We want to offer our dealers a plasma welding robot: a six-axis arm on its own floor stand that melts 1.2 mm titanium wire into a plasma arc, complete with wire feeder, spool and torch. The buyers are shops that weld and build up titanium parts. Dealers install and service it without us, so they must be able to change the wrist on site. Plan for 1,000 a year.

It has to carry 50 kg at the tool flange, because some buyers will swap the torch for a heavier head, and it has to reach 2,050 mm from the base axis to the wrist centre. The wrist should hold 200 N m on its first two axes and 120 N m on the last. Speeds are 175°/s on the three main axes, then 250, 250 and 355°/s. The base needs a full turn. With the hoses on, the forearm and the tool need half a turn each way, and the wrist should bend 100° each way. Repeatability is ±0.1 mm. The three main axes need mechanical limits, and those must catch a full load at full speed.

It stands beside tables 700 to 900 mm high, with the shoulder above the table top. Keep the stand within 750 by 750 mm on the floor and the whole thing under 800 kg. It needs IP54, and no cables of the arm's own motors near the torch. The flange is ISO 9409-1-80-6-M8, the spool EN ISO 544 S 300, and the supply 200 V three-phase from our cabinet. The torch is the 300 A water-cooled one with a 38 mm barrel and a 36 mm hose pack. If it hits something, robot and arc must both stop.

The designer's answer:

**Fifty kilograms at two metres**

I start with the reach. J2 stands 150 mm in front of J1, the upper arm is 870 mm long, and the forearm runs 1,016 mm with a 170 mm offset at the elbow. Stretched out, that is 150 + 870 + √(1016² + 170²) = 2,050 mm to the wrist centre. The flange lies another 175 mm out.

J2 has the worst load. A payload that uses up the wrist's 200 N m has its centre 0.41 m beyond the wrist, and alone gives 50 × 9.81 × 2.31 = 1,130 N m. I estimate the arm from J2 outward at 212 kg with its centre 0.79 m out, or 1,640 N m, and the feeder on the elbow adds about 100. That makes some 2.9 kN m. A 30 N m motor through 141:1 at 85% gives 3,590 N m, so the joint holds itself up. A spring balancer would allow a smaller motor, but it adds a loaded spring for dealers to service, so I leave it out.

J3 sees 710 N m from the payload and about 380 from its own links, against 1,225 rated. The spare 135 N m decides the materials. Base, turret and upper arm are ductile iron, for stiffness. The links from the elbow out are A356-T6, at well under half the density. All are sand castings: 1,000 a year justifies patterns and core boxes, and the hollow links need cores anyway. The pattern partings set the draft, and the fitting faces carry 3 to 4 mm of stock for milling.

All six joints use bought cycloidal reducers with built-in main bearings, so the castings mainly need a pilot bore, a face and screw holes. In aluminium the screws must hold by friction at modest preload. On J3, 24 M8 at 13.75 kN each give 24 × 13.75 × 0.15 × 0.102 = 5.0 kN m against a 3.06 kN m peak.

**A full turn with a stop in it**

The cables should rise through the middle of J1, so the motor can't stand there. It sits 150 mm off the axis, and its 26-tooth pinion drives a 94-tooth gear on a hollow 34.86:1 reducer, 126:1 in all. The 0.06 mm of play in that mesh shrinks to 0.06 / 117.5 / 34.86 × 2,050 = 0.03 mm at full reach. A steel tube with a 62 mm bore keeps the harness out of the grease. The cables fill 44% of it and lie loose, with a metre or more to take the twist.

A fixed lug and peg would cost their own widths: 32 + 25 mm at a radius of 284 mm is 11.5°, which leaves less than a full turn. So a stop dog swings 35° each way on a flatted pin, and J1 stops 2° past ±180°. The peg stands on a block with four legs, 18 by 20 mm and 130 mm long. The drive's 4,900 N m puts 17 kN on it. The legs go plastic at 4 × 2 × 575 N m / 0.13 m = 35 kN and harden to about 38 kN as they bend, so a full-speed run-on, about 3.2 kJ, bends them by roughly 85 mm. The block is then replaced. I accept that, because a rigid stop would send the blow into the reducer. With the drive still pushing at 17 kN, though, 3.2 / (38 − 17) gives about 150 mm, more than the legs' length.

On J2 a 56 mm post meets a polyurethane buffer at each end. Peak torque and weight together, 12.2 kN m at 272 mm, give 45 kN, or about 270 MPa in the post's 50 mm spigot. A run-on bends this post, and it too is renewed. J3 has a smaller post with a polyurethane bush; 4,150 N m at 165 mm puts 25 kN on it, about 210 MPa in its 25 mm spigot.

**Three drives through a thin forearm**

Motors in the forearm would be the simplest wrist. A 1 kW motor measures about 119 mm across its flange's corners, and the forearm is 122 mm outside and 106 mm inside. Three of them would also hang 16 kg further out from J3. They go behind the gear case, inside the elbow, and none of their cables passes J4.

From there the J4 motor turns the forearm through a hollow reducer. J5 is driven by a 25 mm tube along the forearm, and J6 by a 12 mm rod inside that tube. Bevel gears turn both drives onto the J5 axis, and three spur gears in the fork's left cheek carry J6 forward to its own reducer. At the joints I get 320, 330 and 225 N m rated, against the 200, 200 and 120 asked. The price is coupling: J4 moves the J5 and J6 motors, and J5 moves J6's, so the controller must compensate. Each bevel gear is set by a shim.

A hollow wrist for the hoses would have to pass a 36 mm pack through all of this, so the hoses run outside. Programs therefore keep J4 and J6 to half a turn each way, although the bare joints do a full one.

For service, the wrist's two short shafts end in splines. With the welding hoses and leads unplugged, take out eight M8 screws and the whole wrist pulls off the forearm. The screws sit in a narrow waist and need a ball-end key held at 11°.

**Wire that must not take a set**

Titanium wire of 1.2 mm stays elastic down to about R 180 (0.6 / 180 = 0.33% strain) if ordered to yield at 345 MPa or more, as grade 2 guarantees only 275, so the conduits are laid at R 180 or more. The spool hangs on the turret, the feeder sits on the elbow, and a small pull drive stands beside the torch. The last guide is a tube curved through 54° at R 200. It turns on a long thread to aim the wire and is locked with a nut. The torch sits on a bought collision sensor that gives way at 20 N m. Its two contacts open the stop circuit, which also cuts the plasma source's mains.

**Harness, small pieces and assembly**

J1 and J2 motor cables end under cast hoods on the turret. The others lie in two wear sleeves that loop into the upper arm, run along its inside and loop again to glands at the elbow's rear. Those two loops are in the open. Three connectors with different inserts sit on the base's back, so they can't be swapped.

Lids, brackets and the stand are laser-cut and folded steel. Spur gears and the splined wrist shafts are 16MnCr5, case-hardened and ground, and a gear shop hones the gears' flanks. Motors, reducers, bevel gears, bearings, torch and feeder are bought.

Assembly starts with the J1 reducer, turret and base on the bench, then onto the stand. J2 and the upper arm follow, then the elbow with its J3 drive, the forearm with shafts and gear case, and the wrist as a unit. The harness is threaded before its clips and plugs are closed, and the covers and welding equipment come last. Paired dimples on each axis mark zero.

**Against the brief**

- Payload 50 kg and reach 2,050 mm: met by calculation, with J2 at about 2.9 of 3.59 kN m and J3 at 1.09 of 1.225.
- Wrist moments: met, 320, 330 and 225 N m against 200, 200 and 120.
- Speeds: within the motors' top speeds, but tightly. J2 and J3 need 4,113 of 4,200 rpm. J6 needs about 4,880 of 5,000 with J4 and J5 moving too. At full load they are to be tested: stretched out, J2 then needs about 10 kW for a moment from a 5.5 kW motor. Its torque curve must first show 24 N m at 4,113 rpm.
- Travel: met at the joints. J1 has 360°. Whether the hoses follow J4 and J6 through half a turn each way, and J5 through 100°, is to be tested. J5 has ±125°, but only about 119° towards the wire drive's side while J6 is near 0° or 180°, where that drive would touch the forearm.
- Repeatability: to be tested.
- Mechanical limits: J1's legs hold the drive's peak, 17 of 35 kN; J2's and J3's posts hold theirs, at about 270 and 210 MPa, if their C45 is ordered normalised, which yields at 305 MPa or more. The full-speed catch is to be tested, and it uses up the stop. Before that, J1 needs stronger legs or proof that its drive cuts out first, and the energy on J2's and J3's stops must be worked out.
- Shoulder height: met, 480 + 565 = 1,045 mm, above the 900 mm table.
- Floor space: met, 660 by 680 mm of 750 by 750.
- Mass: not shown yet. My estimate of 723 kg is close to the 800 allowed, so the first robot is to be weighed.
- IP54: to be tested. The upper arm is open at the shoulder and holds only sleeved cables and an earth wire. The battery case is listed without a seal and needs one.
- Motor cables away from the torch: met, none of the arm's own runs past the elbow. The pull drive's lead does go to the torch.
- Wrist change on site: provided for, to be tried by a dealer.
- Flange, spool, torch, hose pack and supply: met, with six M8 on 80 mm, a 300 by 103 mm spool, clamps for 38 and 36 mm, and 200 V motors.
- Collision stop: provided for, to be tested.
- Volume of 1,000 a year: the processes suit it, but machining and assembly hours are still to be worked out.

design.py (build123d, millimetres) builds the pieces and their assembly, and ends with product, the parts list, where each made piece names the folder of its shop programs. Its other words: bodies: what moves as one, the first standing still; joins: how the copies of a body hold; joints: a tree, each at 0 in the pose drawn; holds_by: the pair that keeps a setting, or hand, or load; stops: copies that meet at the end of a range; couples: gears, screws, belts and cables; followers: pushed along until they touch; cables: drawn only; order: each copy with the way it comes from, and how far; show: about six seconds of the product at work; stands: false if it is held, hung or bolted down; mounted: what a wall, door or bench holds; pushed: stays until it is moved on; yearly: how many are made in a year; spec: the ratings, loads, sizes and flows of such a product; drives: what moves each axis; tools: tool points with their payload. Part 1 of 5:

FILE: design.py
"""Six-axis plasma welding robot, 50 kg payload and 2,050 mm reach, on its pedestal, with wire feeder, spool and torch.

Each link has a frame of its own: x forward or along the link, y to the robot's left, z up.
"""

import math
from bisect import bisect
from functools import cache
from itertools import accumulate
from typing import NamedTuple

from build123d import *


# ---------------------------------------------------------------- kinds of sizes

def on_x(x, y=0, z=0, way=1):
    return Plane((x, y, z), (0, 1, 0), (way, 0, 0))


def on_y(y, x=0, z=0, way=1):
    return Plane((x, y, z), (1, 0, 0), (0, way, 0))


def on_z(z, x=0, y=0, way=1):
    return Plane((x, y, z), (1, 0, 0), (0, 0, way))


def on_rim(radius, angle, z):
    return Plane((*polar(radius, angle), z), (0, 0, 1), (*polar(1, angle), 0))


def turned_by(plane, angle):
    return Plane(plane.location * Rot(0, 0, angle))


def polar(radius, angle):
    return radius * math.cos(math.radians(angle)), radius * math.sin(math.radians(angle))


def circle_of(count, d, start=0, leave_out=None):
    return tuple(polar(d / 2, start + 360 * k / count) for k in range(count) if k != leave_out)


def corners(length, width, u=0, v=0):
    return tuple((u + a * length / 2, v + b * width / 2) for a, b in ((1, -1), (1, 1), (-1, 1), (-1, -1)))


def grid(columns, rows, along, across, u=0):
    return tuple((u + along * (a - (columns - 1) / 2), across * (b - (rows - 1) / 2)) for a in range(columns) for b in range(rows))


def mirrored(points):
    return tuple((u, -v) for u, v in points)


def oblong(length, width, radius, u=0, v=0):
    """An outline is a list of corners (u, v, radius), counter-clockwise."""
    return tuple((*corner, radius) for corner in corners(length, width, u, v))


PITCH = {4: 0.7, 5: 0.8, 6: 1, 8: 1.25, 10: 1.5, 12: 1.75, 16: 2, 20: 2.5}  # ISO 261
CLEARANCE = {4: 4.5, 5: 5.5, 6: 6.6, 8: 9, 10: 11, 12: 13.5, 16: 17.5, 20: 22}  # ISO 273
HEAD = {4: (7, 3), 5: (8.5, 4), 6: (10, 5), 8: (13, 6), 10: (16, 8), 12: (18, 10), 16: (24, 14), 20: (30, 17)}  # ISO 4762: head, key


class Dowel(NamedTuple):
    """A parallel pin, ISO 2338, that stands half in each piece."""
    piece: str
    d: int
    length: int

    @property
    def depth(self):
        return self.length / 2 + 1

    @property
    def drill_depth(self):
        return self.depth + REAMER_SPARE

    @property
    def slot(self):
        return self.d + SLOT_SPARE, self.d + SLOT_PLAY


REAMER_SPARE = 0.6
SLOT_SPARE, SLOT_PLAY = 1.6, 0.04  # along and across a dowel's slot, which takes up the scatter of the mating holes
DOWEL, SMALL_DOWEL, BASE_DOWEL, FORK_DOWEL = Dowel("Dowel", 8, 20), Dowel("Small dowel", 5, 10), Dowel("Base dowel", 12, 30), Dowel("Fork dowel", 6, 20)


class Bolts(NamedTuple):
    """A screwed joint. The face's normal points to the heads; wall is the thickness of a piece that is tapped through.
    slot is the side of the face, 1 or -1, on which the last dowel stands in a slot that points to the first dowel, or to the pilot.
    depths are those of thread and drill, where a blind hole stands in a thin wall."""
    face: Plane
    points: tuple
    d: int
    length: int
    grip: float
    dowels: tuple = ()
    wall: float = 0
    fine: float = 0
    pin: Dowel = DOWEL
    slot: int = 0
    depths: tuple = (0, 0)

    @property
    def slot_mouth(self):
        fixed, last = ((0, 0), *self.dowels)[-2:]
        at = self.face.from_local_coords(last)
        return Plane(at, at - self.face.from_local_coords(fixed), self.face.z_dir * -self.slot)

    def round_dowels(self, side):
        return self.dowels[:-1] if self.slot == side else self.dowels

    @property
    def pitch(self):
        return self.fine or PITCH[self.d]

    @property
    def tap_depth(self):
        return self.depths[0] or math.ceil((self.wall or self.length - self.grip) + 2 * self.pitch)

    @property
    def drill_depth(self):
        return self.depths[1] or math.ceil(self.tap_depth + 2 * self.pitch)

    def at(self, plane):
        return self._replace(face=Plane(plane.location * self.face.location))

    def seen_from(self, plane):
        return self._replace(face=Plane(plane.location.inverse() * self.face.location))


def plugged(face, points=((0, 0),), wall=0):
    """Holes for screw plugs M10 x 1. A grease port in a face that stays as cast takes a taper plug, DIN 906, which seals in its thread; the others take DIN 908."""
    return Bolts(face, points, 10, 8, 0, wall=wall, fine=1)


class Seat(NamedTuple):
    """A machined round face with a stepped bore: (diameter, depth) for each step."""
    plane: Plane
    face_d: float
    steps: tuple = ()


class Turned(NamedTuple):
    """A turned shape from z = 0: (diameter, z where it ends) for each step outside and inside."""
    outside: tuple
    inside: tuple = ()
    edge: float = 0.5

    @property
    def length(self):
        return self.outside[-1][1]


class Key(NamedTuple):
    """Parallel key, DIN 6885 A, with the depths of its ways in shaft and hub."""
    width: float
    height: float
    length: float
    in_shaft: float
    in_hub: float


class Gear(NamedTuple):
    module: float
    teeth: int
    start: float
    width: float
    inside: tuple
    hub_before: tuple = ()
    hub_after: tuple = ()
    key: Key = None

    @property
    def tip_d(self):
        return self.module * (self.teeth + 2)

    @property
    def blank(self):
        return Turned((*self.hub_before, (self.tip_d, self.start + self.width), *self.hub_after), self.inside)


class Bevel(NamedTuple):
    """A straight bevel gear; front, back and the back of its rim are measured from the cones' apex."""
    module: float
    teeth: int
    mate: int
    width: float
    bore: float
    front: float
    back: float
    hub_d: float
    collar_d: float
    collar: float = 1
    rim: float = 0


class Plug(NamedTuple):
    """A keyed circular plug with a threaded coupling."""
    piece: str
    d: float
    thread: float
    length: float


class Inlet(NamedTuple):
    """A rectangular heavy-duty connector, EN 175301-801; screws is their distance along it, and contacts are (diameter, points)."""
    piece: str
    screws: float
    at: Plane
    contacts: tuple


class Grommet(NamedTuple):
    bore: float
    hole: float
    wall: float


class Motor(NamedTuple):
    """An AC servo motor; stator, brake and encoder are the distances from its face to where each ends. Sockets and plugs: power, encoder."""
    square: float
    pilot_d: float
    bolts: Bolts
    stator: float
    brake: float
    encoder: float
    cap_d: float
    shaft_d: float
    shaft: float
    key: Key
    end_screw: Bolts
    sockets: tuple
    plugs: tuple


class Reducer(NamedTuple):
    """A cycloidal reducer. The case's flange stands on z = 0, its pilot reaches back, and the carrier's face is at out."""
    ratio: float
    flange_d: float
    body_d: float
    back: float
    out: float
    carrier_d: float
    spigot_d: float
    case: Bolts
    carrier: Bolts
    input_d: float
    bore: float = 0
    ports: Bolts = None  # for grease
    skirt: float = 1  # the case reaches this far behind the carrier
    bare: float = 3  # and the carrier stands this far out of its front


# ---------------------------------------------------------------- sizes

# Links
PEDESTAL_HEIGHT = 480
SHOULDER_OUT, SHOULDER_UP = 150, 565
UPPER_ARM = 870
ELBOW_OFFSET = 170
FOREARM = 1016
WRIST_TO_FLANGE = 175

# Axes. J2 counts forward from upright, J3 and J5 downward from square and straight.
POSE = {"J1": 3.5, "J2": 68, "J3": -27, "J4": 0, "J5": 54, "J6": 0}
# J3 counts against the upper arm; together with J2 it gives the forearm its 520 degrees from the horizontal, -315 to 205.
# J4 and J6 have the bare arm's travel: with the welding hoses on, programs keep them within half a turn each way
TRAVEL = {"J1": (-180, 180), "J2": (-90, 135), "J3": (-225, 70), "J4": (-360, 360), "J5": (-125, 125), "J6": (-360, 360)}
OVERTRAVEL = 2  # J1, J2 and J3 meet a hard stop this far past each end

# Shop allowances and fits
STOCK = 3  # on machined faces of castings
RIDGE = STOCK + 1  # on the parting, where a machined face is drafted
DRAFT, LEAST_DRAFT = 2, 1.2
LEAD_IN = 0.8
EDGE_BREAK = 0.4  # on cut edges that a hand meets
CAST_SKIN = 2  # comes off a cover's flange under the heads of its screws
PILOT_PLAY = 0.04
SLIDE_PLAY = 0.1  # a turned pilot with an O-ring
CASE_PLAY = 0.04  # a reducer in its seat, H7/h6
SNUG = 0.005  # a ball bearing on a k5 journal or in a K6 seat
TIGHT = 0.02  # a drawn cup, or a ring in aluminium, in an N6 seat
PRESSED, SHRUNK = 0.03, 0.05  # ground fits: with a key, and carrying torque or bending alone
SHRUNK_IN_ALLOY = 0.09  # a ground steel flange in an aluminium case, which opens as it warms
RUNNING_GAP = 0.05
BACKLASH = 0.03  # off each finished tooth; a gear shop hones the hardened flanks, which the route gives as hobbed
SPIGOT = 5
CROSS_PIN_D, CROSS_PIN_LENGTH = 3, 20
TAPER_PLUG = (10, 8, 2, 1 / 16)  # DIN 906: thread, length, how far it stands out, taper
CENTRE, UNDER = ((0, 0),), on_z(0, way=-1)
SHEET = 3
FIXTURE_HOLE_D = 6.6
GASKET, GASKET_FITTED = 2, 1.6  # flat rubber, free and squeezed
O_RING_CORD, O_RING_DEPTH, O_RING_WIDTH = 2, 1.6, 3  # its groove squeezes it by 20% and is filled to 65%

# Motors
COLLAR = 5  # from the motor's face to the shoulder of its shaft
MOTOR_PILOT = 4
ENCODER_PLUG, MOTOR_PLUG, POWER_PLUG = Plug("Encoder plug", 22, 17, 30), Plug("Motor plug", 26, 23, 36), Plug("Power plug", 44, 40, 60)  # none fits another's socket
PLUG_DEPTH = 8
END_WASHER = 2
LARGE_MOTOR = Motor(174, 114.3, Bolts(on_z(0, way=-1), circle_of(4, 200, 45), 12, 30, 17), 150, 196, 240, 76, 32, 70, Key(10, 8, 50, 5, 3.3),
                    Bolts(on_z(70), CENTRE, 8, 20, 2.5), (on_x(46, 21, -219), on_x(46, -21, -219)), (POWER_PLUG, ENCODER_PLUG))
MEDIUM_MOTOR = Motor(130, 110, Bolts(on_z(0, way=-1), circle_of(4, 145, 45), 8, 25, 14), 170, 212, 255, 60, 24, 50, Key(8, 7, 36, 4, 3.3),
                     Bolts(on_z(50), CENTRE, 8, 20, 2.5), (on_x(0, 45, -229), on_x(0, -45, -229)), (MOTOR_PLUG, ENCODER_PLUG))
SMALL_MOTOR = Motor(90, 80, Bolts(on_z(0, way=-1), circle_of(4, 100, 45), 6, 20, 10), 125, 160, 190, 62, 14, 30, Key(5, 5, 20, 3, 2.3),
                    Bolts(on_z(30), CENTRE, 4, 12, 2.5), (on_z(-193, 15, way=-1), on_z(-193, -15, way=-1)), (MOTOR_PLUG, ENCODER_PLUG))
LARGE_RECESS, MEDIUM_RECESS, SMALL_RECESS = ((motor.pilot_d + 2 * O_RING_WIDTH, O_RING_DEPTH) for motor in (LARGE_MOTOR, MEDIUM_MOTOR, SMALL_MOTOR))  # for the O-ring round the pilot

# Reducers. Against aluminium the screws alone hold 5000 N m (J3), 960 N m (J5) and 820 N m (J6) at a friction of 0.15;
# each is centred by its pilot and clocked by one dowel in a radial slot, which takes the rest of an emergency stop
J1_REDUCER = Reducer(34.86, 345, 290, 17, 85, 260, 130, Bolts(on_z(0), circle_of(16, 320, 115, 0), 12, 70, 52),
                     Bolts(on_z(85), circle_of(9, 205), 16, 60, 35, (polar(102, 20),), slot=1), 124, 80)
J2_REDUCER = Reducer(141, 295, 252, 45, 70, 222, 100, Bolts(on_z(0), circle_of(16, 274, 11.25), 12, 45, 25),
                     Bolts(on_z(70), circle_of(10, 166), 16, 50, 26, (polar(83, 18),), slot=1), 52, ports=plugged(on_z(70 + SPIGOT), ((0, 0), (38, 0))))
J3_REDUCER = Reducer(141, 221, 186, 48, 30, 156, 70, Bolts(on_z(0), circle_of(24, 204, 7.5), 8, 30, 14, (polar(102, 45),), slot=-1),
                     Bolts(on_z(30), circle_of(9, 116), 12, 45, 26, (polar(58, 20),), slot=1), 40, ports=plugged(on_z(30 + SPIGOT), ((0, 0), (26, 0))), skirt=9)
J4_REDUCER = Reducer(36.57, 200, 168, 28, 47, 154, 60, Bolts(on_z(0), circle_of(10, 184, 18), 8, 35, 19),
                     Bolts(on_z(47), circle_of(12, 138, 15), 8, 30, 16, (polar(68, 0),), slot=1), 72, 30, bare=24)
J5_REDUCER = Reducer(41, 172, 140, 28, 27, 124, 88, Bolts(on_z(0), circle_of(12, 157, 15), 6, 30, 18),
                     Bolts(on_z(-28), circle_of(10, 104, 0, 5), 8, 65, 50, (polar(52, 90),), slot=-1), 22, ports=plugged(on_z(29), ((25, 0),)))
J6_REDUCER = Reducer(81, 134, 110, 14, 45, 100, 50, Bolts(on_z(0), circle_of(8, 122, 22.5) + circle_of(4, 122, 45), 6, 40, 25, (polar(61, 90),), pin=FORK_DOWEL, slot=-1),
                     Bolts(on_z(45), circle_of(6, 80, 30), 8, 20, 10, (polar(40, 0),), slot=1), 20, ports=plugged(on_z(44 - SPIGOT)))  # tool flange ISO 9409-1-80-6-M8
REDUCERS = {"J1": J1_REDUCER, "J2": J2_REDUCER, "J3": J3_REDUCER, "J4": J4_REDUCER, "J5": J5_REDUCER, "J6": J6_REDUCER}
J5_SPIGOT, GREASE_WAY_D = 7, 5
# An O-ring's groove is (diameter of the pilot, z of its middle). J5 holds its grease behind the carrier, the others behind the case.
CASE_O_RING_AT, J5_O_RING = -6, (J5_REDUCER.spigot_d, -J5_REDUCER.back - J5_SPIGOT / 2)
INPUT_PROUD = 4  # a hollow input stands this far behind its reducer

# Needle bearing HK1210
NEEDLE_BEARING_BORE = 12  # shaft diameter, inside the needles
NEEDLE_BEARING_OD = 16  # outside diameter, once pressed in
NEEDLE_BEARING_L = 10  # width
NEEDLE_BEARING_NEEDLE = 1.5  # needle diameter
NEEDLE_BEARING_N = 22  # needles
NEEDLE_BEARING_WALL = 0.5  # cup wall
NEEDLE_SEAT = NEEDLE_BEARING_OD - TIGHT

# Spur gears
BEVEL_KEY, TUBE_KEY = Key(6, 6, 22, 3.5, 2.8), Key(8, 5, 18, 3.1, 2)  # the tube's is the low form, DIN 6885-3
PINION_KEY = Key(3, 3, 16, 1.8, 1.4)  # backs the bevel pinion's press fit, which carries the torque
J1_PINION = Gear(2.5, 26, 53, 27, ((32, 65.5), (42, 80)), ((50, 53),), key=LARGE_MOTOR.key)
CENTRE_GEAR = Gear(2.5, 94, 0, 24, ((88, 12), (196, 24)))
PINION_BEARING = (30, 42, 7)  # 6806: carries the long J4 pinion just behind its teeth
J4_PINION = Gear(1.5, 24, 50, 14, ((14, 25.5), (20, 64)), ((27, 34), (PINION_BEARING[0] + SNUG, 47), (32, 50)), key=SMALL_MOTOR.key)
J4_PINION_GROOVE = (28.6, 38.4, 1.6)  # DIN 471
J4_WHEEL = Gear(1.5, 66, 5, 12, ((37 - SNUG, 17),), ((72, 5),))
J5_PINION = Gear(1.5, 38, 32, 13, ((14, 25.5), (20, 45)), ((27, 32),), key=SMALL_MOTOR.key)
J5_WHEEL = Gear(1.5, 52, 0, 12, ((25 - TIGHT, 21),), hub_after=((35, 21),), key=TUBE_KEY)  # goes on warm
J6_PINION = Gear(1.5, 45, 17, 13, ((14, 25.5), (20, 30)), ((27, 17),), key=SMALL_MOTOR.key)
J6_WHEEL = Gear(1.5, 45, 11, 12, ((12, 18.2), (22, 23)), ((20, 11),))
CROSS_SHAFT = Gear(1.5, 29, 63, 12, (), ((12 + SNUG, 57), (15.5, 63)))
IDLER = Gear(1.5, 29, 0, 14, ((24 - SNUG, 6), (21, 8), (24 - SNUG, 14)))
CENTRE_GEAR_BOLTS = Bolts(on_z(0), circle_of(6, 106), 8, 25, 12)
J4_WHEEL_BOLTS = Bolts(on_z(0), circle_of(6, 56), 5, 25, 17)
J1_INPUT_BOLTS = CENTRE_GEAR_BOLTS.at(on_z(-J1_REDUCER.back - INPUT_PROUD, way=-1))
J4_INPUT_BOLTS = J4_WHEEL_BOLTS.at(on_z(-J4_REDUCER.back - INPUT_PROUD, way=-1))
J6_WHEEL_PIN = 5.5
J1_CENTRES = J1_PINION.module * (J1_PINION.teeth + CENTRE_GEAR.teeth) / 2
WRIST_CENTRES = J4_PINION.module * (J4_PINION.teeth + J4_WHEEL.teeth) / 2
IDLER_CENTRES = IDLER.module * (IDLER.teeth + CROSS_SHAFT.teeth) / 2

# Bevel gears
# A shim sets each of the six along its axis. The fitter takes one of 0.3 to 0.8 that gives a centred pattern and 0.06 to 0.12 of backlash.
SHIM = 0.5
BEVEL_SHIM, ROD_SHIM = (18, 25, SHIM), (12, 18, SHIM)  # DIN 988
BEVEL_PINION = Bevel(2, 20, 40, 11, 20, 32.5, 62, 30, 27, collar=3)  # its collar passes the lugs of the circlip
BEVEL_WHEEL = Bevel(2, 40, 20, 11, 18, 17, 43, 40, 24, rim=25)
MITRE = Bevel(1.5, 20, 20, 7, 12, 11, 27, 20, 15.5)
MITRE_PIN = 22
BEVEL_WHEEL_SCREW, BEVEL_KEY_AT = Bolts(on_z(-44.5, way=-1), CENTRE, 4, 12, 2.5), -31.5

# Pedestal
BASE_MIDDLE = -15  # the base and the pedestal reach further back than forward
FOOT_PLATE, FOOT_THICK, FOOT_HOLE_D = oblong(660, 680, 20), 20, 400
ANCHORS, ANCHOR_HOLE_D = corners(590, 610), 24
FOOT_FIXTURE_HOLES = corners(400, 440)  # inside the column
TOP_PLATE, TOP_STOCK, TOP_THICK, TOP_HOLE_D = oblong(504, 540, 10), 25, 23, 260  # faced after welding
TOP_LAND_D, TOP_FIXTURE_HOLES = 330, circle_of(6, 295)  # its middle stays as rolled, inside the hollow base
COLUMN_LENGTH, COLUMN_WIDTH, COLUMN_WALL, COLUMN_BEND = 482, 518, 6, 8
COLUMN_HEIGHT = PEDESTAL_HEIGHT - FOOT_THICK - TOP_THICK
COLUMN_LINE = ((0, -COLUMN_WIDTH / 2), (COLUMN_LENGTH / 2, -COLUMN_WIDTH / 2), (COLUMN_LENGTH / 2, COLUMN_WIDTH / 2), (0, COLUMN_WIDTH / 2))

# Base
BASE_LENGTH, BASE_WIDTH, BASE_WALL = 496, 530, 18
BASE_PLAN = oblong(BASE_LENGTH, BASE_WIDTH, 34, BASE_MIDDLE)
BASE_SIDE, BASE_CROWN, BASE_TOP, CROWN_WIDTH = 134, 151, 155, 366
BASE_BOLTS = Bolts(on_z(0), corners(250, 456, BASE_MIDDLE), 20, 60, 32, corners(250, 392, BASE_MIDDLE)[::2], TOP_THICK, pin=BASE_DOWEL)
TOP_PLATE_BOLTS = BASE_BOLTS.seen_from(on_z(-TOP_THICK, BASE_MIDDLE))
BOLT_BAY, BASE_WASHER, BASE_SPOT_FACE_D = 68, (21, 37, 3), 38
EYE_BOLTS = Bolts(on_z(135), corners(424, 462, BASE_MIDDLE), 12, 20, 0, wall=24)
BASE_SEAT = Seat(on_z(BASE_TOP), 296, ((J1_REDUCER.spigot_d, J1_REDUCER.carrier.grip + STOCK),))
BASE_CEILING = Seat(on_z(BASE_TOP - J1_REDUCER.carrier.grip, way=-1), 262)
BASE_RIB = 16
PANEL = on_x(BASE_MIDDLE - BASE_LENGTH / 2 - 4, z=66, way=-1)
PANEL_OUTLINE, PANEL_WINDOW, PANEL_THICK = oblong(440, 124, 8), oblong(404, 90, 4), 4
PANEL_BOLTS = Bolts(on_z(0), (*grid(3, 2, 212, 107), *corners(238, 107)), 6, 16, PANEL_THICK + GASKET_FITTED)  # clear of the inlets' levers
# Sizes 24 B for J1 and J2, and 16 B for J3 to J6 and for the signals; the housings carry the earth.
# They stand in one row, the outer two upright, so that 10 mm remain between them with all levers open
INLETS = MAIN_INLET, ARM_INLET, SIGNAL_INLET = (
    Inlet("Inlet", 130, on_z(0, -47), ((6, grid(3, 2, 20, 14, 18)), (2.5, grid(2, 3, 8, 8, -34)))),
    Inlet("Arm inlet", 103, turned_by(on_z(0, -176), 90), ((4, grid(3, 4, 14, 7, 12)), (2.5, grid(2, 4, 7, 7, -26)))),
    Inlet("Signal inlet", 103, turned_by(on_z(0, 82), 90), ((1.6, grid(12, 6, 6, 4.5)),)))
INLET_WIDTH, INLET_FLANGE, INLET_DEPTH, INLET_HEIGHT = 43, 4, 16, 28
LEVER_WIDTH, LEVER_SWING, LEVER_LENGTH, LEVER_PIVOT = 57, 20, 52, 16  # an open lever stands 20 beyond the flange
INLET_CUTOUTS = {inlet: oblong(inlet.screws - 18, 35, 3) for inlet in INLETS}
INLET_BOLTS = {inlet: Bolts(on_z(0), corners(inlet.screws, 32), 4, 8, INLET_FLANGE, wall=PANEL_THICK) for inlet in INLETS}
BATTERY_AT, BATTERY_CUTOUT, BATTERY_FLANGE = turned_by(on_z(0, 164), 90), oblong(74, 70, 4), oblong(98, 78, 5)
BATTERY_BOLTS = INLET_BOLTS[MAIN_INLET]._replace(points=corners(87, 56))
PANEL_FITTINGS = (*(bolts.at(inlet.at.offset(PANEL_THICK)) for inlet, bolts in INLET_BOLTS.items()), BATTERY_BOLTS.at(BATTERY_AT.offset(PANEL_THICK)))
CELL_D, CELL_LENGTH, CELLS = 26.2, 50, corners(34, 32)  # IEC LR14
BATTERY_LID_BOLTS = Bolts(on_z(BATTERY_BOLTS.grip), ((0, -28), (0, 28)), 4, 12, 4)
EARTH_WASHER = (6.4, 11, 0.7)  # DIN 6798 A

# J1's stop block, on the base's back. Its four legs hold the drive's own 17 kN and yield at about 35 kN: they take a run into
# the stop at full speed and load, 3.2 kJ with the rotor, in 85 mm. The block is then unscrewed and replaced
BLOCK_AT, BLOCK_THICK = on_z(BASE_CROWN + 1), 20
BLOCK_MIDDLE, BLOCK_BAR, BLOCK_WIDTH = -170, 36, 312  # of the foot; the head is a bar like it
BLOCK_FOOT = oblong(BLOCK_BAR, BLOCK_WIDTH, 8, BLOCK_MIDDLE)
BLOCK_RELIEF_D = J1_REDUCER.flange_d + 3  # the foot lifts off its dowels past the reducer
LEG_LENGTH, LEG_WIDTH, LEG_ROOT, LEGS_AT = 130, 18, 5, (-108, -72, 72, 108)
BLOCK_HEAD = BLOCK_MIDDLE - BLOCK_BAR - LEG_LENGTH
BLOCK_BOLTS, BLOCK_COUNTERBORE = Bolts(on_z(0), tuple((BLOCK_MIDDLE, y) for y in (-140, -92, 92, 140)), 12, 25, 8, ((BLOCK_MIDDLE, -116), (BLOCK_MIDDLE, 116)), pin=BASE_DOWEL, slot=-1), 20
PEG_RADIUS, PEG_LENGTH, PEG_THICK, PEG_EDGE, PEG_HEIGHT, PEG_LAND = 284, 60, 25, 12, 40, 12  # round-edged flat bar; the radius runs from J1 to the centre of its inner edge
PEG_MIDDLE = PEG_THICK / 2 - PEG_RADIUS - PEG_LENGTH / 2

# Earth terminals on bare faces, under the base's top and in the upper arm's hub
RING_TERMINAL_BARE_HOLE = 6.4  # hole in the palm
RING_TERMINAL_BARE_B = 11  # palm width
RING_TERMINAL_BARE_T = 2.0  # palm thickness
RING_TERMINAL_BARE_L = 26  # length overall
RING_TERMINAL_BARE_TUBE = 6.8  # tube diameter
RING_TERMINAL_BARE_INNER = 4.8  # tube bore
RING_TERMINAL_BARE_BARREL = 9  # tube length for the crimp
EARTH_BOLT = Bolts(on_z(0), CENTRE, 6, 12, RING_TERMINAL_BARE_T + EARTH_WASHER[2])
BASE_EARTH = turned_by(on_z(BASE_CEILING.plane.origin.Z, *polar(82, 220), way=-1), 140)

# Turret
TURRET_FOOT = BASE_TOP + J1_REDUCER.out
DECK_D, DECK, TURRET_PARTING = 372, 312, 300
GEAR_ROOM_D, GEAR_ROOM_TOP, PINION_ROOM_D = 270, 291, 84
J1_MOTOR_ANGLE, J1_PAD = 242, 345
J1_MOTOR_AT = polar(J1_CENTRES, J1_MOTOR_ANGLE)
CLAMPING_PAD = oblong(130, 136, 44)  # under the J1 motor, milled with the J1 seat
J1_CASE = on_z(TURRET_FOOT, way=-1)
J1_MOTOR = turned_by(on_z(J1_PAD, *J1_MOTOR_AT, way=-1), 180)
WALL_RADIUS, WALL_RIGHT, WALL_LEFT, WALL_FOOT = 156, 12, 76, (56, 160)
RIB_RIGHT, RIB_LEFT = 46, 70
SIDE_DRAFT = 3.5  # on what the two side cores form; they meet in the plane of the buffers
J2_CASE = on_y(80, SHOULDER_OUT, SHOULDER_UP)
J2_MOTOR = turned_by(on_y(7, SHOULDER_OUT, SHOULDER_UP), 180)
APRON = ((TURRET_PARTING + 2, 168, -128, 80), (452, 258, -172, 42))  # height, front, right side, corner radius
APRON_BACK, APRON_WALL = 66, 14
CABLE_TUBE = Turned(((108, 6), (J1_REDUCER.bore - SLIDE_PLAY, 17), (70, 158)), ((62, 158),), 1)
CABLE_TUBE_O_RING = (J1_REDUCER.bore, 11)
CABLE_TUBE_AT = on_z(BASE_TOP - SPIGOT - 6)
CABLE_TUBE_BOLTS = Bolts(on_z(6, way=-1), circle_of(4, 96, 45), 5, 16, 6)
CABLE_TUBE_ON_REDUCER = CABLE_TUBE_BOLTS.at(CABLE_TUBE_AT).seen_from(J1_CASE)
TUBE_SEAL = (70, 90, 10)  # bore, outside, width
J1_SEAT = Seat(J1_CASE, 460, ((J1_REDUCER.body_d, J1_REDUCER.back + 1),))
DECK_HOLE_D, DECK_HOLE_WALL, DECK_RELIEF_D = 70, 6, 80  # for the harness's grommet and its lips
TUBE_SEAL_SEAT = Seat(on_z(GEAR_ROOM_TOP, way=-1), 0, ((TUBE_SEAL[1], 12), (DECK_RELIEF_D, DECK - DECK_HOLE_WALL - GEAR_ROOM_TOP), (DECK_HOLE_D, DECK - GEAR_ROOM_TOP)))
J1_MOTOR_SEAT = Seat(on_z(J1_PAD, *J1_MOTOR_AT), 0, (LARGE_RECESS, (LARGE_MOTOR.pilot_d, 8)))
J2_SEAT = Seat(J2_CASE, 306, ((J2_REDUCER.body_d, J2_REDUCER.back + 1), (LARGE_MOTOR.pilot_d, 76)))
J2_MOTOR_SEAT = Seat(on_y(J2_MOTOR.origin.Y, SHOULDER_OUT, SHOULDER_UP, way=-1), 0, (LARGE_RECESS,))
J2_MOTOR_BOLTS = LARGE_MOTOR.bolts.at(J2_MOTOR)
J2_MOTOR_PAD = oblong(176, 176, 18)
TYPE_PLATE, TYPE_PLATE_WIDTH, TYPE_PLATE_HEIGHT = on_y(DECK_D / 2 + 2, z=TURRET_PARTING), 120, 54  # a milled pad under the parting
TYPE_PLATE_PAD = oblong(TYPE_PLATE_WIDTH, 30, 4, 0, TYPE_PLATE.origin.Y + STOCK - 15)
BUFFER_D, BUFFER_HEIGHT, BUFFER_LEFT = 60, 40, 66
BUFFER_BOLT = Bolts(on_x(208, BUFFER_LEFT, 324), CENTRE, 10, 16, 0)
NOSE_WEB = oblong(50, BUFFER_LEFT + 12, 4, DECK_D / 2 - 24, BUFFER_LEFT / 2)  # joins the bosses of stop pin and buffer
REAR_BUFFER_BOLT = BUFFER_BOLT._replace(face=on_z(560, -114, BUFFER_LEFT))  # on a column behind the rib
# The stop dog swings on its pin, so that J1 makes a full turn: the block's peg pushes its nose aside until its waisted hole lies on the pin's flats.
# From the other side the peg meets the nose with its flat, 70 degrees off the nose's line, and throws it over at any friction up to 1.
DOG_PIVOT, DOG_BOSS_D, DOG_THICK, DOG_NOSE, DOG_PLAY = 220, 84, 20, 32, 0.4
DOG_SIDE = ((92, DOG_NOSE / 2, DOG_NOSE / 2), (42, DOG_NOSE / 2, 12), (10, 62, 8), (-10, 62, 8), (-42, 20, 30))
DOG = (*DOG_SIDE, *((u, -v, radius) for u, v, radius in DOG_SIDE[::-1]))
PEG_FROM_PIVOT = Vector(polar(PEG_RADIUS, OVERTRAVEL)) - Vector(DOG_PIVOT, 0)
DOG_SWING = round(PEG_FROM_PIVOT.get_angle(Vector(1, 0)) + math.degrees(math.asin((DOG_NOSE + PEG_THICK) / 2 / PEG_FROM_PIVOT.length)))
TANG_D, TANG_FLATS, TANG_FROM, DOG_WASHER = 56, 32, 89, (31, 56, 4)  # ISO 7089
TANG_TO = TANG_FROM + DOG_THICK + DOG_PLAY
STOP_PIN = Turned(((TANG_D + SHRUNK, TURRET_PARTING - TURRET_FOOT), (62, TANG_FROM), (TANG_D, TANG_TO), (30, 118)), edge=1)
STOP_PIN_GROOVE = (28.6, TANG_TO + DOG_WASHER[2], 1.6)  # DIN 471
STOP_PIN_SEAT = Seat(on_z(TURRET_FOOT, DOG_PIVOT, way=-1), DOG_BOSS_D + 8, ((TANG_D, STOP_PIN.outside[0][1]),))
LOCK_PIN_D, LOCK_PIN_LENGTH, LOCK_PIN_AT = 16, 80, 30  # across boss and spigot: it takes the dog's torque
LOCK_PIN_HOLE = on_y(-DOG_BOSS_D / 2 - 1, DOG_PIVOT, TURRET_PARTING - LOCK_PIN_AT, way=-1)
PAD_HOLES = tuple(Bolts(face, CENTRE, 8, 10, 0).at(on_z(0, *J1_MOTOR_AT)) for face in (on_x(120, -62, 316), on_y(-103, 82, 324, way=-1)))  # for a user's hose carriers
TURRET_PLUG = plugged(on_z(DECK), ((30, 96), (-70, 96), (95, -50)), DECK - GEAR_ROOM_TOP)  # grease inlet, outlet and vent

# Motor hoods
HOOD_FLANGE, HOOD_WALL = oblong(238, 204, 30), 5
HOOD_TIERS = ((oblong(202, 202, 30), 208), ((*oblong(182, 170, 18)[:2], *oblong(182, 170, 44)[2:]), 254))  # outline, height
HOOD_DRAFT, HOOD_EDGE = 1.2, 9
HOOD_PANEL, HOOD_PANEL_HEIGHT = oblong(30, 140, 12, -88.5), 198  # raised on its front
HOOD_BOLTS = Bolts(on_z(0), corners(220, 120), 6, 20, 9)
HOOD_LEDGE = 15  # milled along both ends of the flange, for the screws' heads
HOOD_OPENING = oblong(96, 290, 12, 0, 100)  # the back is open down through the flange: the hood goes on over the plugged cables
J1_HOOD = turned_by(J1_MOTOR_SEAT.plane, 180)
J2_HOOD = turned_by(on_y(WALL_RIGHT, SHOULDER_OUT, SHOULDER_UP, way=-1), 180)

# Harness guard: the middle line of its sheet as (y, z)
GUARD_THICK, GUARD_BEND, GUARD_FROM, GUARD_WIDTH = 6, 8, 50, 140
GUARD_LINE = ((102, DECK + GUARD_THICK / 2), (255, DECK + GUARD_THICK / 2), (330, 500), (330, 545))
GUARD_BOLTS = Bolts(on_z(DECK), ((66, 142), (106, 116)), 8, 16, GUARD_THICK)

# Harness clips, DIN 3016: one round all cables in the base, and twin clips for the two sleeves
CLIP_BORE, CLIP_PITCH, BASE_CLIP_BORE, CLIP_BAND, CLIP_WIDTH = 26, 28, 55, 2, 15
CLIP_CENTRE, BASE_CLIP_CENTRE = (bore / 2 + CLIP_BAND + 0.2 for bore in (CLIP_BORE, BASE_CLIP_BORE))
CLIP_RINGS = (-CLIP_PITCH / 2, CLIP_PITCH / 2)
CLIP_BOLT, BASE_CLIP_BOLT = (Bolts(on_z(0), points, 6, 12, CLIP_BAND) for points in (((0, -38), (0, 38)), ((0, -38),)))
BASE_CLIP, BASE_CLIP_BOSS = on_z(96, -146, way=-1), oblong(26, 66, 8, 0, -20)
DECK_CLIP = turned_by(on_z(DECK, -15, 136), 10)
GUARD_SLOPE = (Vector(0, *GUARD_LINE[2]) - Vector(0, *GUARD_LINE[1])).normalized()
GUARD_CLIP = Plane(Vector(110, *GUARD_LINE[2]) - GUARD_SLOPE * 45, GUARD_SLOPE, Vector(1, 0, 0).cross(GUARD_SLOPE)).offset(GUARD_THICK / 2)
GUARD_CLIP_BOLT = CLIP_BOLT._replace(length=8, wall=GUARD_THICK)

# Upper arm: rows of x, two edges, inner face, outer face, fullness, parting
ARM_FACE, ARM_PARTING, ARM_WALL = 150, 204, 12
ARM_ROWS = tuple((x, -half, half, ARM_FACE + 4, outer, 5, ARM_PARTING) for x, half, outer in
                 ((-165, 165, 266), (60, 157, 266), (170, 126, 265), (300, 113, 262), (520, 108, 256), (740, 108, 249), (985, 115, 244)))
ARM_ENDS = dict(start=(165, "z"), end=(115, "z"))
J2_CARRIER, J3_CARRIER = on_y(ARM_FACE - J2_REDUCER.out), on_y(ARM_FACE - J3_REDUCER.out, UPPER_ARM)
HUB_FLOOR = ARM_FACE + J2_REDUCER.carrier.grip
SHOULDER_SEAT = Seat(on_y(ARM_FACE, way=-1), 240, ((J2_REDUCER.spigot_d, 29),))
ELBOW_HUB_SEAT = Seat(on_y(ARM_FACE, UPPER_ARM, way=-1), 172, ((J3_REDUCER.spigot_d, 29),))
HUB_FLOORS = (Seat(on_y(HUB_FLOOR), 196), Seat(on_y(HUB_FLOOR, UPPER_ARM), 140))
SHOULDER_MOUTH, ELBOW_MOUTH, MOUTH_RIM = (206, 270), (148, 248), 17  # diameter, y of the rim
ARM_LID_SEAT, ARM_LID_D = Seat(on_y(ELBOW_MOUTH[1], UPPER_ARM), 190), 180
ARM_LID_BOLTS = Bolts(on_z(0), circle_of(6, 165), 6, 12, SHEET)
CORE_HOLES = ((370, 46), (584, 100))  # x, diameter; the harness leaves by the second
EQUIPMENT_HOLES = Bolts(on_y(262), tuple((x, 0) for x, _ in CORE_HOLES), 10, 0, 0, wall=22)  # for the milling fixture, then for a user's hose carriers
ARM_CLIP = Plane(turned_by(on_y(ARM_FACE + 2, CORE_HOLES[1][0], way=-1), 50).location * Pos(68, 0))
ARM_CLIP_PAD, ARM_CLIP_BOLT = oblong(24, 100, 7), CLIP_BOLT._replace(wall=17)
ARM_EARTH = turned_by(on_y(HUB_FLOOR, z=60), 90)
ARM_PLUG = plugged(on_y(ARM_FACE + 2, 616, -80, way=-1), wall=22)  # closes a vent of the core
STOP_SPIGOT, STOP_POST = 80, 96  # lengths
STOP = Turned(((50 + SHRUNK, STOP_SPIGOT), (56, STOP_SPIGOT + STOP_POST)), edge=1)  # its spigot is shrunk into the arm; it meets a buffer past each end of J2
STOP_SEAT, STOP_BOSS_D = Seat(on_y(ARM_FACE, 262, -72, way=-1), 86, ((50, STOP_SPIGOT + 3),)), 76
ELBOW_STOP, STOP_BUSH = Turned(((25 + SHRUNK, 28), (30, 50.5), (40, 55))), (30, 50, 22)  # the bush meets the elbow's lug past each end of J3
ELBOW_STOP_RADIUS, ELBOW_STOP_ANGLE, ELBOW_STOP_BOSS_D = 165, 205, 50
ELBOW_STOP_AT = polar(ELBOW_STOP_RADIUS, ELBOW_STOP_ANGLE)
ELBOW_STOP_SEAT = Seat(on_y(ARM_FACE, UPPER_ARM + ELBOW_STOP_AT[0], ELBOW_STOP_AT[1], way=-1), 60, ((25, 29),))

# Elbow: outlines across the forearm as (y, z, radius)
BARREL_D, BARREL_BORE, BARREL_SWELL, ELBOW_WALL = 230, 200, 3.5, 9  # the elbow parts at y = 0, where its draft swells it
ELBOW_REAR, ELBOW_NECK, ELBOW_FRONT, ELBOW_TOP = -62, 198, 230, 288
ELBOW_REAR_OUTLINE = ((116, 20, 32), (108, ELBOW_TOP, 32), (-128, ELBOW_TOP, 32), (-224, 20, 32))
ELBOW_FRONT_OUTLINE = ((119, 43, 32), (119, ELBOW_TOP, 45), (-119, ELBOW_TOP, 45), (-119, 43, 32))
ELBOW_SWELL = (4, 2.5)  # of both outlines on the parting, below and above
MOTOR_WINDOW = ((0, 56.5, 0), (26, 57.5, 14), (26, 164, 8), (98, 166, 8), (98, 263, 8), (0, 265, 0), (-98, 263, 8), (-98, 166, 8), (-72, 165, 8), (-72, 58, 14))
ELBOW_FIXTURE_HOLES = corners(170, 16, 0, -24)  # under the gear case
J3_CASE = on_y(ARM_FACE - J3_REDUCER.out)
MOTOR_FLANGE = Turned(((J3_REDUCER.body_d - 1, 20), (J3_REDUCER.carrier_d, 28)), (MEDIUM_RECESS, (MEDIUM_MOTOR.pilot_d, 28)), 0.4)
MOTOR_FLANGE_O_RING = (J3_REDUCER.carrier_d, 24)
MOTOR_FLANGE_BOLTS = Bolts(on_z(20, way=-1), circle_of(4, 172), 6, 30, 20)
MOTOR_FLANGE_ON_REDUCER = MOTOR_FLANGE_BOLTS.at(on_z(-J3_REDUCER.back - MOTOR_FLANGE_BOLTS.grip))
J3_MOTOR = turned_by(J3_CASE.offset(-J3_REDUCER.back - MOTOR_FLANGE_BOLTS.grip), -90)
J3_SEAT = Seat(J3_CASE, 238, ((J3_REDUCER.body_d + SLIDE_PLAY, 70),))  # it centres no shaft, as the motor sits on the reducer itself
BARREL_LID_SEAT, BARREL_LID_D, BARREL_MOUTH = Seat(on_y(-216, way=-1), 238), 226, 180
BARREL_LID_BOLTS = Bolts(on_z(0), circle_of(8, 206, 10), 6, 12, SHEET + GASKET_FITTED)
REAR_LID = on_x(ELBOW_REAR - 20, z=192, way=-1)  # on a collar that gives the cables room to bend; the wrist's three motors come out here
REAR_LID_OUTLINE, REAR_WINDOW, HARNESS_HOLE_D, GLANDS = oblong(216, 156, 20), oblong(184, 128, 8), 40.5, ((-34, 0), (34, 0))
REAR_LID_BOLTS = Bolts(on_z(0), (*corners(200, 80), *corners(100, 142)), 6, 16, SHEET + GASKET_FITTED)
SENSOR_PLUG, LID_SOCKET_AT, LID_SOCKET_NUT = Plug("Sensor plug", 15, 12, 34), (72, -44), (19, 3)  # IEC 61076-2-101 M12; the nut's key and height
LID_SOCKET = Turned(((16, 10), (20, 22)))  # its stud is M16 x 1.5
GLAND_THREAD, GLAND_STUD, GLAND_KEY, GLAND_HEIGHT, GLAND_NUT = 40, 14, 53, 46, (50, 9.5)  # EN 62444 M40 x 1.5; the nut's key and height
LUG_CLEAR = OVERTRAVEL + math.degrees(math.asin(STOP_BUSH[1] / 2 / ELBOW_STOP_RADIUS))
ELBOW_LUG = tuple((*polar(ELBOW_STOP_RADIUS + 20 * way * out, -ELBOW_STOP_ANGLE - 90 - end - way * LUG_CLEAR), 6)
                  for end, way in zip(TRAVEL["J3"], (-1, 1)) for out in (1, -1))
ELBOW_LUG_FROM, ELBOW_LUG_TO = 84, ARM_FACE - 4
# The milling fixture's studs pass through both side walls
*SIDE_SCREW_PLACES, SIDE_PLUG_PLACE = ((on_y(right, x, z, way=-1), on_y(left, x, z))
                                       for x, z, right, left in ((-21, 139, -175, 114), (40, 189, -149, 115), (80, 212, -138, 116), (126, 155, -136, 118)))
RIGHT_SCREWS, LEFT_SCREWS = (tuple(Bolts(face, CENTRE, 6, 8, 0, wall=17) for face in side) for side in zip(*SIDE_SCREW_PLACES))
SIDE_PLUGS, SIDE_BOSS_D = tuple(plugged(face, wall=17) for face in SIDE_PLUG_PLACE), 18
FEEDER_PAD = ELBOW_TOP + 8
FEEDER_PLATE_BOLTS = Bolts(on_z(FEEDER_PAD), corners(42, 88, 163), 8, 20, 6, wall=17)  # beside the feeder's outlet
FEEDER_RAILS, RAIL_WIDTH, RAIL_REACH = (-20, *(x for x, _ in FEEDER_PLATE_BOLTS.points[1:3])), 26, 60  # across the top

# Gear case: z runs forward from the motors' face, along J4
GEAR_CASE = on_x(ELBOW_FRONT, z=ELBOW_OFFSET)
CASE_FLANGE, CASE_LENGTH = 22, 105
CASE_OUTSIDE = ((116, CASE_FLANGE - 1), (114, 66, 30), (104, 88, 30), (103, CASE_LENGTH + STOCK))
CASE_ROOM = ((108.5, 20, 1), (106, 56, 12), (92, 74, 4), (81, 74))
CASE_BOLTS = Bolts(on_z(0), ((-107, 70), (-105, -78), (-76, -114), (76, -114), (105, -78), (107, 70), (73, 105), (-73, 105)), 8, 40, 20,
                   ((93, -98), (-93, -98)))
SPOT_FACE_D = 18
J4_SEAT = Seat(on_z(CASE_LENGTH), 214, ((J4_REDUCER.body_d, 32),))
WRIST_MOTOR_ANGLE = {"J4": 250, "J5": 138, "J6": 42}  # the J4 motor draws back over the J3 motor
WRIST_MOTORS = {axis: on_z(0, *polar(WRIST_CENTRES, angle)) for axis, angle in WRIST_MOTOR_ANGLE.items()}
# Two plugged holes in the barrel's back let a long key reach the J4 motor's lower screws
KEY_PLUGS = plugged(on_x(-100, z=ELBOW_OFFSET, way=-1), mirrored(tuple(WRIST_MOTORS["J4"].from_local_coords(at))[:2] for at in SMALL_MOTOR.bolts.points[2:]))
KEY_WAY, KEY_SPOT_FACE_D = (8, 40), 22  # diameter, depth
KEY_PAD = oblong(50, 26, 4, KEY_PLUGS.face.origin.X - RIDGE + 25, ELBOW_OFFSET - KEY_PLUGS.points[0][1]), -26, 72  # outline, left and right end
PINION_SUPPORT = Turned(((SMALL_MOTOR.pilot_d + SHRUNK_IN_ALLOY, 11), (50, 48)), ((PINION_BEARING[1] + SNUG, 48),))  # shrunk into the bore that centres the J4 motor
PINION_SUPPORT_SEAT = ((SMALL_MOTOR.pilot_d, COLLAR + PINION_SUPPORT.outside[0][1]), (74, 20))
WRIST_MOTOR_SEATS = tuple(Seat(on_z(0, *polar(WRIST_CENTRES, angle), way=-1), 0, (SMALL_RECESS, *(PINION_SUPPORT_SEAT if axis == "J4" else ((SMALL_MOTOR.pilot_d, 20),))))
                          for axis, angle in WRIST_MOTOR_ANGLE.items())
HUB_POCKET = Seat(on_z(20), 0, ((24, 12),))
CASE_PLUGS = tuple(plugged(on_rim(120, angle, 48), wall=15) for angle in (205, 335))  # grease inlet and outlet
J6_WHEEL_AT, J5_WHEEL_AT, TUBE_BEARING_AT = 11, 38, 61

# Forearm: z runs forward from the J4 carrier
FOREARM_ROOT = ELBOW_FRONT + CASE_LENGTH + J4_REDUCER.out
WRIST_LENGTH = 156
FOREARM_LENGTH = FOREARM - FOREARM_ROOT - WRIST_LENGTH
FOREARM_AT = on_x(FOREARM_ROOT - FOREARM)

FOREARM_OUTSIDE = ((80, -STOCK), (80, 18, 2), (55, 20, 4), (55, 34, 60), (61, 70, 60), (61, 380, 40), (38, 422, 14), (38, 459, 2), (59, 460, 2), (59, FOREARM_LENGTH + STOCK))
FOREARM_ROOM = ((27, -STOCK - 1), (27, 20, 3), (46, 26, 8), (53, 70, 50), (53, 377, 30), (24.5, 422, 14), (24.5, FOREARM_LENGTH + STOCK + 1))
FOREARM_PAD, FOREARM_PAD_OUTLINE = on_y(65, z=338), oblong(54, 30, 6)
SIDE_PAD, SIDE_PAD_OUTLINE = on_x(-63, z=282, way=-1), oblong(26, 76, 6)  # for a plate
FOREARM_PAD_HOLES = Bolts(FOREARM_PAD, ((-17, 0), (17, 0)), 5, 5, 0)  # for hose straps
FOREARM_SEAT = Seat(on_z(0, way=-1), 168, ((J4_REDUCER.spigot_d, SPIGOT + 1),))
SLEEVE = Turned(((68 - PILOT_PLAY, 5 - SHIM), (46 - 0.01, 88), (43, 103)), ((35, 8), (32, 78), (34, 85), (37 - SNUG, 103)), 0.3)  # seated at its flange and just behind its bearings
SLEEVE_FRAME = on_x(-WRIST_LENGTH - SHIM - SLEEVE.outside[0][1])
SLEEVE_BOLTS = Bolts(on_z(5, way=-1), circle_of(4, 57, 45), 4, 16, 5)
SLEEVE_O_RING = (46, 13)
SLEEVE_GROOVE = (39, 99, 1.6)  # DIN 472: diameter, from, width
NOSE_BEARING = (35, 55, 10)  # 6907: carries the front of the drive tube
FOREARM_NOSE_SEAT = Seat(on_z(FOREARM_LENGTH), 126, ((68, 10), (NOSE_BEARING[1] - TIGHT, 23)))
WRIST_FACE = on_x(-WRIST_LENGTH, way=-1)
WRIST_BOLTS = Bolts(WRIST_FACE, circle_of(8, 99, 22.5), 8, 35, 16, (polar(49, 90),))  # in the waist; a ball-end driver reaches them at 11 degrees
FOREARM_FLANGES = ((J4_REDUCER.carrier.at(on_z(-J4_REDUCER.out)), 122), (WRIST_BOLTS.seen_from(FOREARM_AT), 82))  # with the diameter that back-facing leaves
BACK_FACE = 6

# Wrist housing: rows of x, two edges, right side, left side, fullness, parting
WRIST_FLANGE = ((59, -STOCK), (59, 26, 6), (48, 34))
NECK_ROWS = ((-140, -52, 52, -52, 52, 2, 0), (-124, -46, 46, -49, 50, 2.3, 0), (-108, -42, 42, -44, 48, 2.7, 0),
             (-88, -37, 37, -34, 45, 3, 0), (-60, -33, 33, -31, 43, 3, 0), (-30, -32, 32, -31, 42, 3, 0))
NECK_BORE, NECK_ROOMS = 50, ((-130, -93), (-73, -25))  # cored between the sleeve's two seats and beyond them
DRUM_D, DRUM_RIGHT, DRUM_LEFT, DRUM_CEILING = 121, -34, 46, 26
SLEEVE_SEAT = Seat(WRIST_FACE, 126, ((46, 84),))
DRUM_SEAT = Seat(on_y(DRUM_RIGHT, way=-1), 126, ((J5_REDUCER.spigot_d, 22),))
SUPPORT_BEARING = (35, 47, 7)
SUPPORT_SEAT = Seat(on_y(DRUM_LEFT), 126, ((47 - TIGHT, 16), (43, DRUM_LEFT - DRUM_CEILING)))

# Drive shafts
TUBE_BEARING, CROSS_BEARING = (25, 37, 7), (12, 24, 6)  # 6805, 6901
SLEEVE_SEAL, THRUST_BEARING = (25, 35, 7), (12, 21, 5)  # F12-21M, at both ends of the rod and of the mitre shaft
WAVE_WASHER_ID, WAVE_WASHER_OD, WAVE_WASHER_T = 12.2, 18, 0.2  # preloads a pair of thrust bearings with 25 N
WAVE_WASHER_GAP, WAVE_WASHER_HIGH, WAVE_WASHER_FREE = 0.8, 1, 1.5
HUB_NEEDLE_SEAT = NEEDLE_BEARING_OD - TIGHT / 2  # under a tight hub, which closes it by 0.02 more

# The wrist comes off as a unit: its two short shafts end in involute splines, which slide into couplings in the forearm's nose
TUBE_SPLINE, ROD_SPLINE = Gear(0.8, 28, 0, 18, ()), Gear(0.6, 17, 0, 15, ())
TUBE_RELIEF, ROD_RELIEF = (20, TUBE_SPLINE.width, 12), (8.6, ROD_SPLINE.width, 10)  # the hob runs out here: diameter, from, width
SHAFT_REAR, MITRE_SHAFT_REAR = -208, -242
SHAFT_LENGTH = -MITRE.back - SHIM - THRUST_BEARING[2] - SHAFT_REAR
SHAFT_SHOULDER = -BEVEL_PINION.back - SHAFT_REAR
PINION_SHAFT = Turned(((TUBE_SPLINE.tip_d, TUBE_SPLINE.width + 6), (25 + SNUG, SHAFT_SHOULDER), (20 + PRESSED, SHAFT_LENGTH)),
                      ((NEEDLE_SEAT, NEEDLE_BEARING_L), (14, SHAFT_LENGTH - NEEDLE_BEARING_L), (HUB_NEEDLE_SEAT, SHAFT_LENGTH)), 0.3)
SHAFT_O_RING = (25, 36)  # seals the coupling's mouth
MITRE_SHAFT = Turned(((ROD_SPLINE.tip_d, ROD_SPLINE.width + 5), (12, -MITRE.front - MITRE_SHAFT_REAR)))
MITRE_SHAFT_THRUST = SHAFT_REAR - THRUST_BEARING[2] - MITRE_SHAFT_REAR
MITRE_SHAFT_GROOVE, MITRE_SHAFT_PIN = (11.5, MITRE_SHAFT_THRUST - WAVE_WASHER_GAP - SHIM - 1, 1.3), -MITRE_PIN - MITRE_SHAFT_REAR  # DIN 471

# The forearm's tube and rod
ROD_REAR = ELBOW_FRONT + J6_WHEEL_AT - FOREARM
TUBE_REAR, TUBE_FRONT, TUBE_SPIGOT = ROD_REAR + J6_WHEEL.blank.length + 1, -262, 25
TUBE_LENGTH = TUBE_FRONT - TUBE_REAR
DRIVE_TUBE = Turned(((25, TUBE_LENGTH),), ((NEEDLE_SEAT, NEEDLE_BEARING_L), (14, TUBE_LENGTH - NEEDLE_BEARING_L), (HUB_NEEDLE_SEAT, TUBE_LENGTH)), 0.3)
*TUBE_GROOVES, SHAFT_GROOVE = ((23.9, z, 1.3) for z in (1.7, 24, SHAFT_SHOULDER - 15.3))  # DIN 471; the second holds the J5 wheel and the rear bearing
TUBE_KEY_AT, SHAFT_KEY_AT = 13.5, SHAFT_SHOULDER + 9.5
TUBE_COUPLING = Turned(((33, 108), (NOSE_BEARING[0] + SNUG, 118), (39, 121)), ((25 - SHRUNK, TUBE_SPIGOT), (24.7, 74), (21.5, 107), (25 + SLIDE_PLAY, 121)), LEAD_IN)
ROD_COUPLING, ROD_SPIGOT, ROD_COUPLING_PIN = Turned(((CROSS_PIN_LENGTH, 32),), ((12, 13), (9.5, 32))), 11, 6
ROD_COUPLING_FROM = TUBE_FRONT + THRUST_BEARING[2] - ROD_REAR
DRIVE_ROD = Turned(((12, ROD_COUPLING_FROM + ROD_SPIGOT),), edge=0.4)
ROD_PINS = (J6_WHEEL_PIN, ROD_COUPLING_FROM + ROD_COUPLING_PIN)

# Fork: circles as (x, radius)
J5_CASE = on_y(DRUM_RIGHT - J5_REDUCER.back, way=-1)
J6_CASE = on_x(WRIST_TO_FLANGE - J6_REDUCER.out)
CROSS_AT = (0, 2 * IDLER_CENTRES)
RING_CIRCLES, RING_INSIDE = ((0, 87), (92, 34)), -37
CHEEK_CIRCLES, CHEEK_INSIDE, CHEEK_FLOOR, CHEEK_RIM = ((0, 54), (CROSS_AT[1], 42)), 49, 62, 88
CHEEK_POCKET = oblong(CROSS_AT[1] + 66, 66, 32, IDLER_CENTRES)
BRIDGE = ((0, 62.4), (26, 63, 6), (68, 108, 12), (68, J6_CASE.origin.X + RIDGE), (0, J6_CASE.origin.X + RIDGE))
BRIDGE_WEB = ((63.5, 0), (64, -22, 8), (108, -32, 14), (108, 32, 14), (64, 22, 8))
J5_SEAT = Seat(J5_CASE, 0, ((J5_REDUCER.body_d, 25),))
J6_SEAT = Seat(J6_CASE.offset(-SHIM), 144, ((J6_REDUCER.body_d, J6_REDUCER.back + 1), (40, 62)))
QUILL_SEATS = (Seat(on_y(CHEEK_FLOOR), 0, ((35, CHEEK_FLOOR - CHEEK_INSIDE),)), Seat(on_y(CHEEK_FLOOR, CROSS_AT[1]), 0, ((35, 55),)))
QUILL = Turned(((35 - 0.02, 35 + SHIM), (64, 40)), ((24 - SNUG, 6), (20, 34), (24 - SNUG, 40)), 0.4)
QUILL_O_RING = (35, 28.5)
QUILL_BOLTS = Bolts(on_z(35), circle_of(4, 55, 45), 4, 12, 5, depths=(8, 9.5))
IDLER_AT = 73
CROSS_SHAFT_AT = IDLER_AT - CROSS_SHAFT.start
IDLER_PIN = Turned(((30 + SHRUNK, 9), (15.5, 19.2), (CROSS_BEARING[0], 36)), edge=0.4)  # the quills' flanges keep its foot in
IDLER_PIN_GROOVE = (11.5, 33.2, 1.3)  # DIN 471
IDLER_SEAT = Seat(on_y(CHEEK_FLOOR, IDLER_CENTRES), 0, ((30, 9.2),))
COVER_BOLTS = Bolts(on_z(0), (*(polar(49, a) for a in (85, 150, 210, 275)), *((CROSS_AT[1] + u, v) for u, v in (polar(37.5, a) for a in (-82, 0, 82)))), 4, 12, 5)
COVER_TIERS = ((4, 44, CROSS_AT[1], 31), (10, 43, CROSS_AT[1] - 4, 30), (34, 41.5, 10, 40), (40, 37, 6, 36))  # height, radius at J5, far circle's x and radius
COVER_ROOM = ((-STOCK - 1, 38.5, CROSS_AT[1] - 2, 26), (5, 37.5, CROSS_AT[1] - 6, 25), (29, 36, 7, 35), (32, 33, 3, 32.5))
COVER_PLUG = plugged(on_z(41), wall=9)  # the wrist's grease inlet, on a milled boss
COVER_PLUG_SEAT, COVER_SPOT_FACE_D = Seat(COVER_PLUG.face, 24), 10

# Wire feeder
FEEDER_PLATE, FEEDER_PLATE_THICK = oblong(400, 204, 12, 12, -36), 6
FEEDER_AT = on_z(FEEDER_PAD + FEEDER_PLATE_THICK, -34, -35)
FEEDER_SIDE, FEEDER_WIDTH = ((165, 0, 8), (145, 170, 12), (-160, 170, 12), (-190, 60, 20), (-160, 0, 8)), 208
FEEDER_BOLTS = Bolts(on_z(0, way=-1), corners(260, 150), 6, 16, FEEDER_PLATE_THICK)
FEEDER_OUTLET, OUTLET_LENGTH = on_x(150, -48, 98), 150
FEEDER_INLET, FEEDER_SUPPLY = on_x(-204, FEEDER_OUTLET.origin.Y, 70, way=-1), on_x(-194, -80, 26, way=-1)
FEEDER_SOCKETS = tuple(on_x(168, y, z) for y, z in ((40, 128), (40, 100), (8, 132), (24, 62)))  # pull drive; the others stay free
FEEDER_SIDE_SCREWS, FEEDER_COVER = ((134, 144), (146, 25)), 8  # the side covers end this far in
FEEDER_FRONT_SCREWS = ((-84, 154), (-36, 154), (-8, 154), (84, 154), (-64, 18), (-28, 18))

# Hose plate with the gas valve, on the gear case
HOSE_D, HOSE_CLAMP_BORE = 36, 35
HOSE_PLATE_THICK, SPACER = 6, (8.4, 16, 4)  # spacers stand in the spot faces
HOSE_PLATE_TOP = CASE_BOLTS.grip + SPACER[2] + HOSE_PLATE_THICK
HOSE_PLATE = ((-97, -88, 6), (-97, -69, 4), (-122, -40, 20), (-122, 36, 20), (-99, 63, 4), (-99, 82, 6), (-150, 100, 10), (-216, 56, 10), (-200, -170, 10), (-116, -170, 10))
HOSE_PLATE_BOLTS = CASE_BOLTS._replace(points=CASE_BOLTS.points[:2], length=45, grip=HOSE_PLATE_TOP, dowels=())
HOSE_CLAMP = turned_by(on_z(HOSE_PLATE_TOP, -168, 46), -50)
VALVE_AT, VALVE_SIZE = (-158, -128), (72, 70, 56)
VALVE_PORTS, VALVE_COIL = (on_z(50, -24, -18), on_z(50, -24, 14)), on_z(VALVE_SIZE[2], 10, -8)
VALVE_BOLTS = Bolts(on_z(0, way=-1), ((-24, 0), (24, 0)), 6, 12, HOSE_PLATE_THICK)

# Halves of the hose clamp
CLAMP_LENGTH, CLAMP_WIDTH, CLAMP_CENTRE = 64, 25, 25
CLAMP_HOLES = ((-25, 0), (25, 0))
CLAMP_BOLTS = Bolts(on_z(0), CLAMP_HOLES, 6, 65, 2 * CLAMP_CENTRE)

# Spool: the bracket's middle line as (x, y)
SPOOL_BRACKET_THICK, SPOOL_BRACKET_BEND = 12, 26
SPOOL = on_y(-300, SHOULDER_OUT, 797, way=-1)
BRACKET_FOOT, BRACKET_HEAD = WALL_RIGHT - SPOOL_BRACKET_THICK / 2, SPOOL.origin.Y + SPOOL_BRACKET_THICK / 2
SPOOL_BRACKET_LINE = ((108, BRACKET_FOOT), (218, BRACKET_FOOT), (218, BRACKET_HEAD), (108, BRACKET_HEAD))
SPOOL_BRACKET_SIDE = ((WALL_RIGHT, 672), (WALL_RIGHT, 716), (-30, 716), (-258, 835), (-300, 835), (-300, 672))  # y, z
